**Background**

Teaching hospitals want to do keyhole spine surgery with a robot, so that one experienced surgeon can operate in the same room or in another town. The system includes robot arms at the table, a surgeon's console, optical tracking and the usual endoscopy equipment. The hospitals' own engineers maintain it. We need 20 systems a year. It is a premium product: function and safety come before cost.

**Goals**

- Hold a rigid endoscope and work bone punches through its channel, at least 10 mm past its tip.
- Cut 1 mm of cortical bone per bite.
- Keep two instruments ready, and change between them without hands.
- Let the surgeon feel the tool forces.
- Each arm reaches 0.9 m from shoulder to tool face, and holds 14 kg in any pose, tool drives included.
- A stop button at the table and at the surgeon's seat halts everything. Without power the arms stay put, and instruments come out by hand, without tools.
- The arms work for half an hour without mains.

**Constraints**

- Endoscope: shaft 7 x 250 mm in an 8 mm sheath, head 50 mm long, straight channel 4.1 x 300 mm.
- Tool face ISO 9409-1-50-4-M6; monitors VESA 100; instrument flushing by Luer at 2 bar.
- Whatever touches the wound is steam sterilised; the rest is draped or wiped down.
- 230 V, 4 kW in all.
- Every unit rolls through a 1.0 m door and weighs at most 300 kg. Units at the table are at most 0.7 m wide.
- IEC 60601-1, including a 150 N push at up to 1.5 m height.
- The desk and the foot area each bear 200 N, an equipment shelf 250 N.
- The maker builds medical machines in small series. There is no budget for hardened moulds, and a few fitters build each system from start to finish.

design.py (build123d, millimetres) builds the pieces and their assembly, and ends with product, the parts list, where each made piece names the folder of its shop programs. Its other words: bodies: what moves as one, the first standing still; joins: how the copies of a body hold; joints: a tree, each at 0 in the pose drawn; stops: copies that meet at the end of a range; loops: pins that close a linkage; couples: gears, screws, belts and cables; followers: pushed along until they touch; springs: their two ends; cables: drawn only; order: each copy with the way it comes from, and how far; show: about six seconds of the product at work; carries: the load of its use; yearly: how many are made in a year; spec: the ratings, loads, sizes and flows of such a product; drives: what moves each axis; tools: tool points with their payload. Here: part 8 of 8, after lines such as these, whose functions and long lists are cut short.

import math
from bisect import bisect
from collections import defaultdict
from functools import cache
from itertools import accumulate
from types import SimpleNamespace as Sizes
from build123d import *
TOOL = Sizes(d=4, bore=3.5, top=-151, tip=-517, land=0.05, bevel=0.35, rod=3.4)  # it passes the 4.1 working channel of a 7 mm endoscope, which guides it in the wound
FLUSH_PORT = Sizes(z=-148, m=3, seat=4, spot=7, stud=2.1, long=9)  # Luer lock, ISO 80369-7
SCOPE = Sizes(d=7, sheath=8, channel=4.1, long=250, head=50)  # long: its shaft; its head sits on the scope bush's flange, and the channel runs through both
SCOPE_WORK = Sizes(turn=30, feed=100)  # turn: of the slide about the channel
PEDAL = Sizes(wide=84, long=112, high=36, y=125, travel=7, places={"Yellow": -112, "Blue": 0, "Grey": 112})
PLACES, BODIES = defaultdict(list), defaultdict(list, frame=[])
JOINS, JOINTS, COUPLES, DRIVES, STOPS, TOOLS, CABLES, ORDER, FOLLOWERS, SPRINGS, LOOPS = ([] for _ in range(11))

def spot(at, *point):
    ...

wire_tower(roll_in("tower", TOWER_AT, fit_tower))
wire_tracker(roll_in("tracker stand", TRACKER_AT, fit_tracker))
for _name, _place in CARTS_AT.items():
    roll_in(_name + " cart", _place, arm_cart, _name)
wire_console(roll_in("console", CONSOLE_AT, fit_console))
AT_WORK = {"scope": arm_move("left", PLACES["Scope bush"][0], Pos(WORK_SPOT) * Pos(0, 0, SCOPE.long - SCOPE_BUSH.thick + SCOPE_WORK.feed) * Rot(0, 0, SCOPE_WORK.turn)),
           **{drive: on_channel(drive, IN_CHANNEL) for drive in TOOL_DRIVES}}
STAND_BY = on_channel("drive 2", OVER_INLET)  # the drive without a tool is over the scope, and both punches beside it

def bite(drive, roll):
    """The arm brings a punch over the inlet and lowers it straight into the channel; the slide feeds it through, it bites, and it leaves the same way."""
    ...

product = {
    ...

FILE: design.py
    # Each cart: 230 V 10 A from the inlet through filter, two-pole breaker and isolation transformer to the 48 V 30 A supply, which is set to 15.4 A; the earth wire ends in a lug on the chassis.
    # Its first output passes two contactors and a 30 A fuse and runs in the red cable (two loose PTFE cores of 2.5 mm2 that twist over their whole length, and are
    # soldered into the joint boards) from board to board; the brake chopper and the controller's four foot outputs hang on the arm's side of the contactors. The controller shares out 25 A: raising the stretched, loaded arm with
    # J2, J4 and J6 at full speed takes 21 A. Each joint board drives its motor (15 A peak) and, by the thin red lead, its 48 V brake, and reads both encoders and the gauge ring;
    # each tool board makes 24 V for feed, roll and jaw (4 A peak), reads their encoders, limit switches and nose key, and feeds display and light; one feeds the force sensor with 24 V and joins it to the bus.
    # A 4 A fuse behind the tool board's power plug guards that board and the thin leads to the next slides.
    # The violet cable (CAN, and the safety line that the controller takes from the safety relay) joins the arm controller to all boards. The bus has 120 ohm at each end:
    # in the controller, and on the force sensor's board, whose solder jumper is closed.
    # The battery's second output makes 24 V 12 A for controller, computer, safety relay and fan; the controller's fused outputs feed side lights, panel and the feet's key,
    # the computer light bar and antenna.
    # Stop circuit: each of the three buttons opens two channels of its own unit's safety relay. The console's relay and each cart's are joined by two channels each way,
    # through the stop sockets, so any button or a pulled lead drops both carts' contactors: all brakes close, and the feet stay as they are. A console in another town is joined to them by the
    # relays' safety bus, through computers and 5G, with a watchdog of 100 ms. Two deck keys end at the safety relay: reset, and hold-to-run for guiding the arm away by hand.
    # The grey pedal ends at the console's relay in two channels: the surgeon's handle moves arms and tools only while it is held down.
    # With no power at all, the carriages push back by hand, punch and scope come off without a tool, and the feet's wheels free the cart.
    # Console: 230 V 3 A for workstation and main screen; 24 V 8 A, in red leads, for master handle, touch screen, safety relay and fan; the other pedals, joysticks, key, keyboard and the
    # data leads end at the workstation, as do a network socket for each cart, the camera's video from the tower, and the navigation video for the tower's lower screen.
    # Tracker: 25 W over its network cable, from a cart's second network socket.
    # Tower: 230 V 4 A through its isolation transformer and the socket strip to four boxes and two screens.
    # Burr and generator hang on the stop unit. One cart's stop lead passes through it on the way to the console, or ends there when the console is in another town; its eight poles
    # are two channels each way between cart and console, two channels from the cart's relay to the stop unit, 24 V and 0 V.
    # The leads on the floor, from the wall and between the units, are unplugged and left off
    "cables": CABLES,
    "order": ORDER,
    "show": [
        {"move": {"left J1": 25, "left J2": 8, "right J1": 25, "right J2": 8, "tracker tilt": 15}, "seconds": 0.6},
        {"move": {"joystick 2": 10, **AT_WORK["scope"], **STAND_BY}, "seconds": 1.2},
        {"move": {"scope feed": SCOPE_WORK.feed, "drive 2 feed": 90, "drive 2 roll": 90, "joystick 2": 0, "grey pedal": PEDAL.travel}, "seconds": 0.5},
        *bite("drive 1", 170),
        *bite("drive 11", -90),
        {"move": {**STAND_BY, "drive 2 feed": 0, "drive 2 roll": 0, "grey pedal": 0}, "seconds": 0.3},
    ],
    "spec": {"grams": 930000, "volts": 230, "watts": 4000, "mates": [["Screen bracket-1", "VESA 100"], ["Tool flange-1", "PCD 50"]],
             "endoscope": f"rigid spinal endoscope {SCOPE.d} x {SCOPE.long} with a straight working channel {SCOPE.channel} x {SCOPE.long + SCOPE.head}, which guides the punch; "
                          f"its {SCOPE.sheath} mm sheath is clamped in the scope bush and slides in the guide bush",
             "flows": [{"of": "water", "bar": 2, "in": spot(axis, FLUSH_PORT.seat + FLUSH_PORT.long - 1, 0, FLUSH_PORT.z), "out": spot(axis, 1, 0, TOOL.tip + 1)} for axis in PLACES["Punch rod"]]},
    "carries": [{"on": ["Desk-1"], "newtons": 200}, {"on": ["Pedal tray-1"], "newtons": 200}, {"on": ["Tower shelf-2"], "newtons": 250}],
}
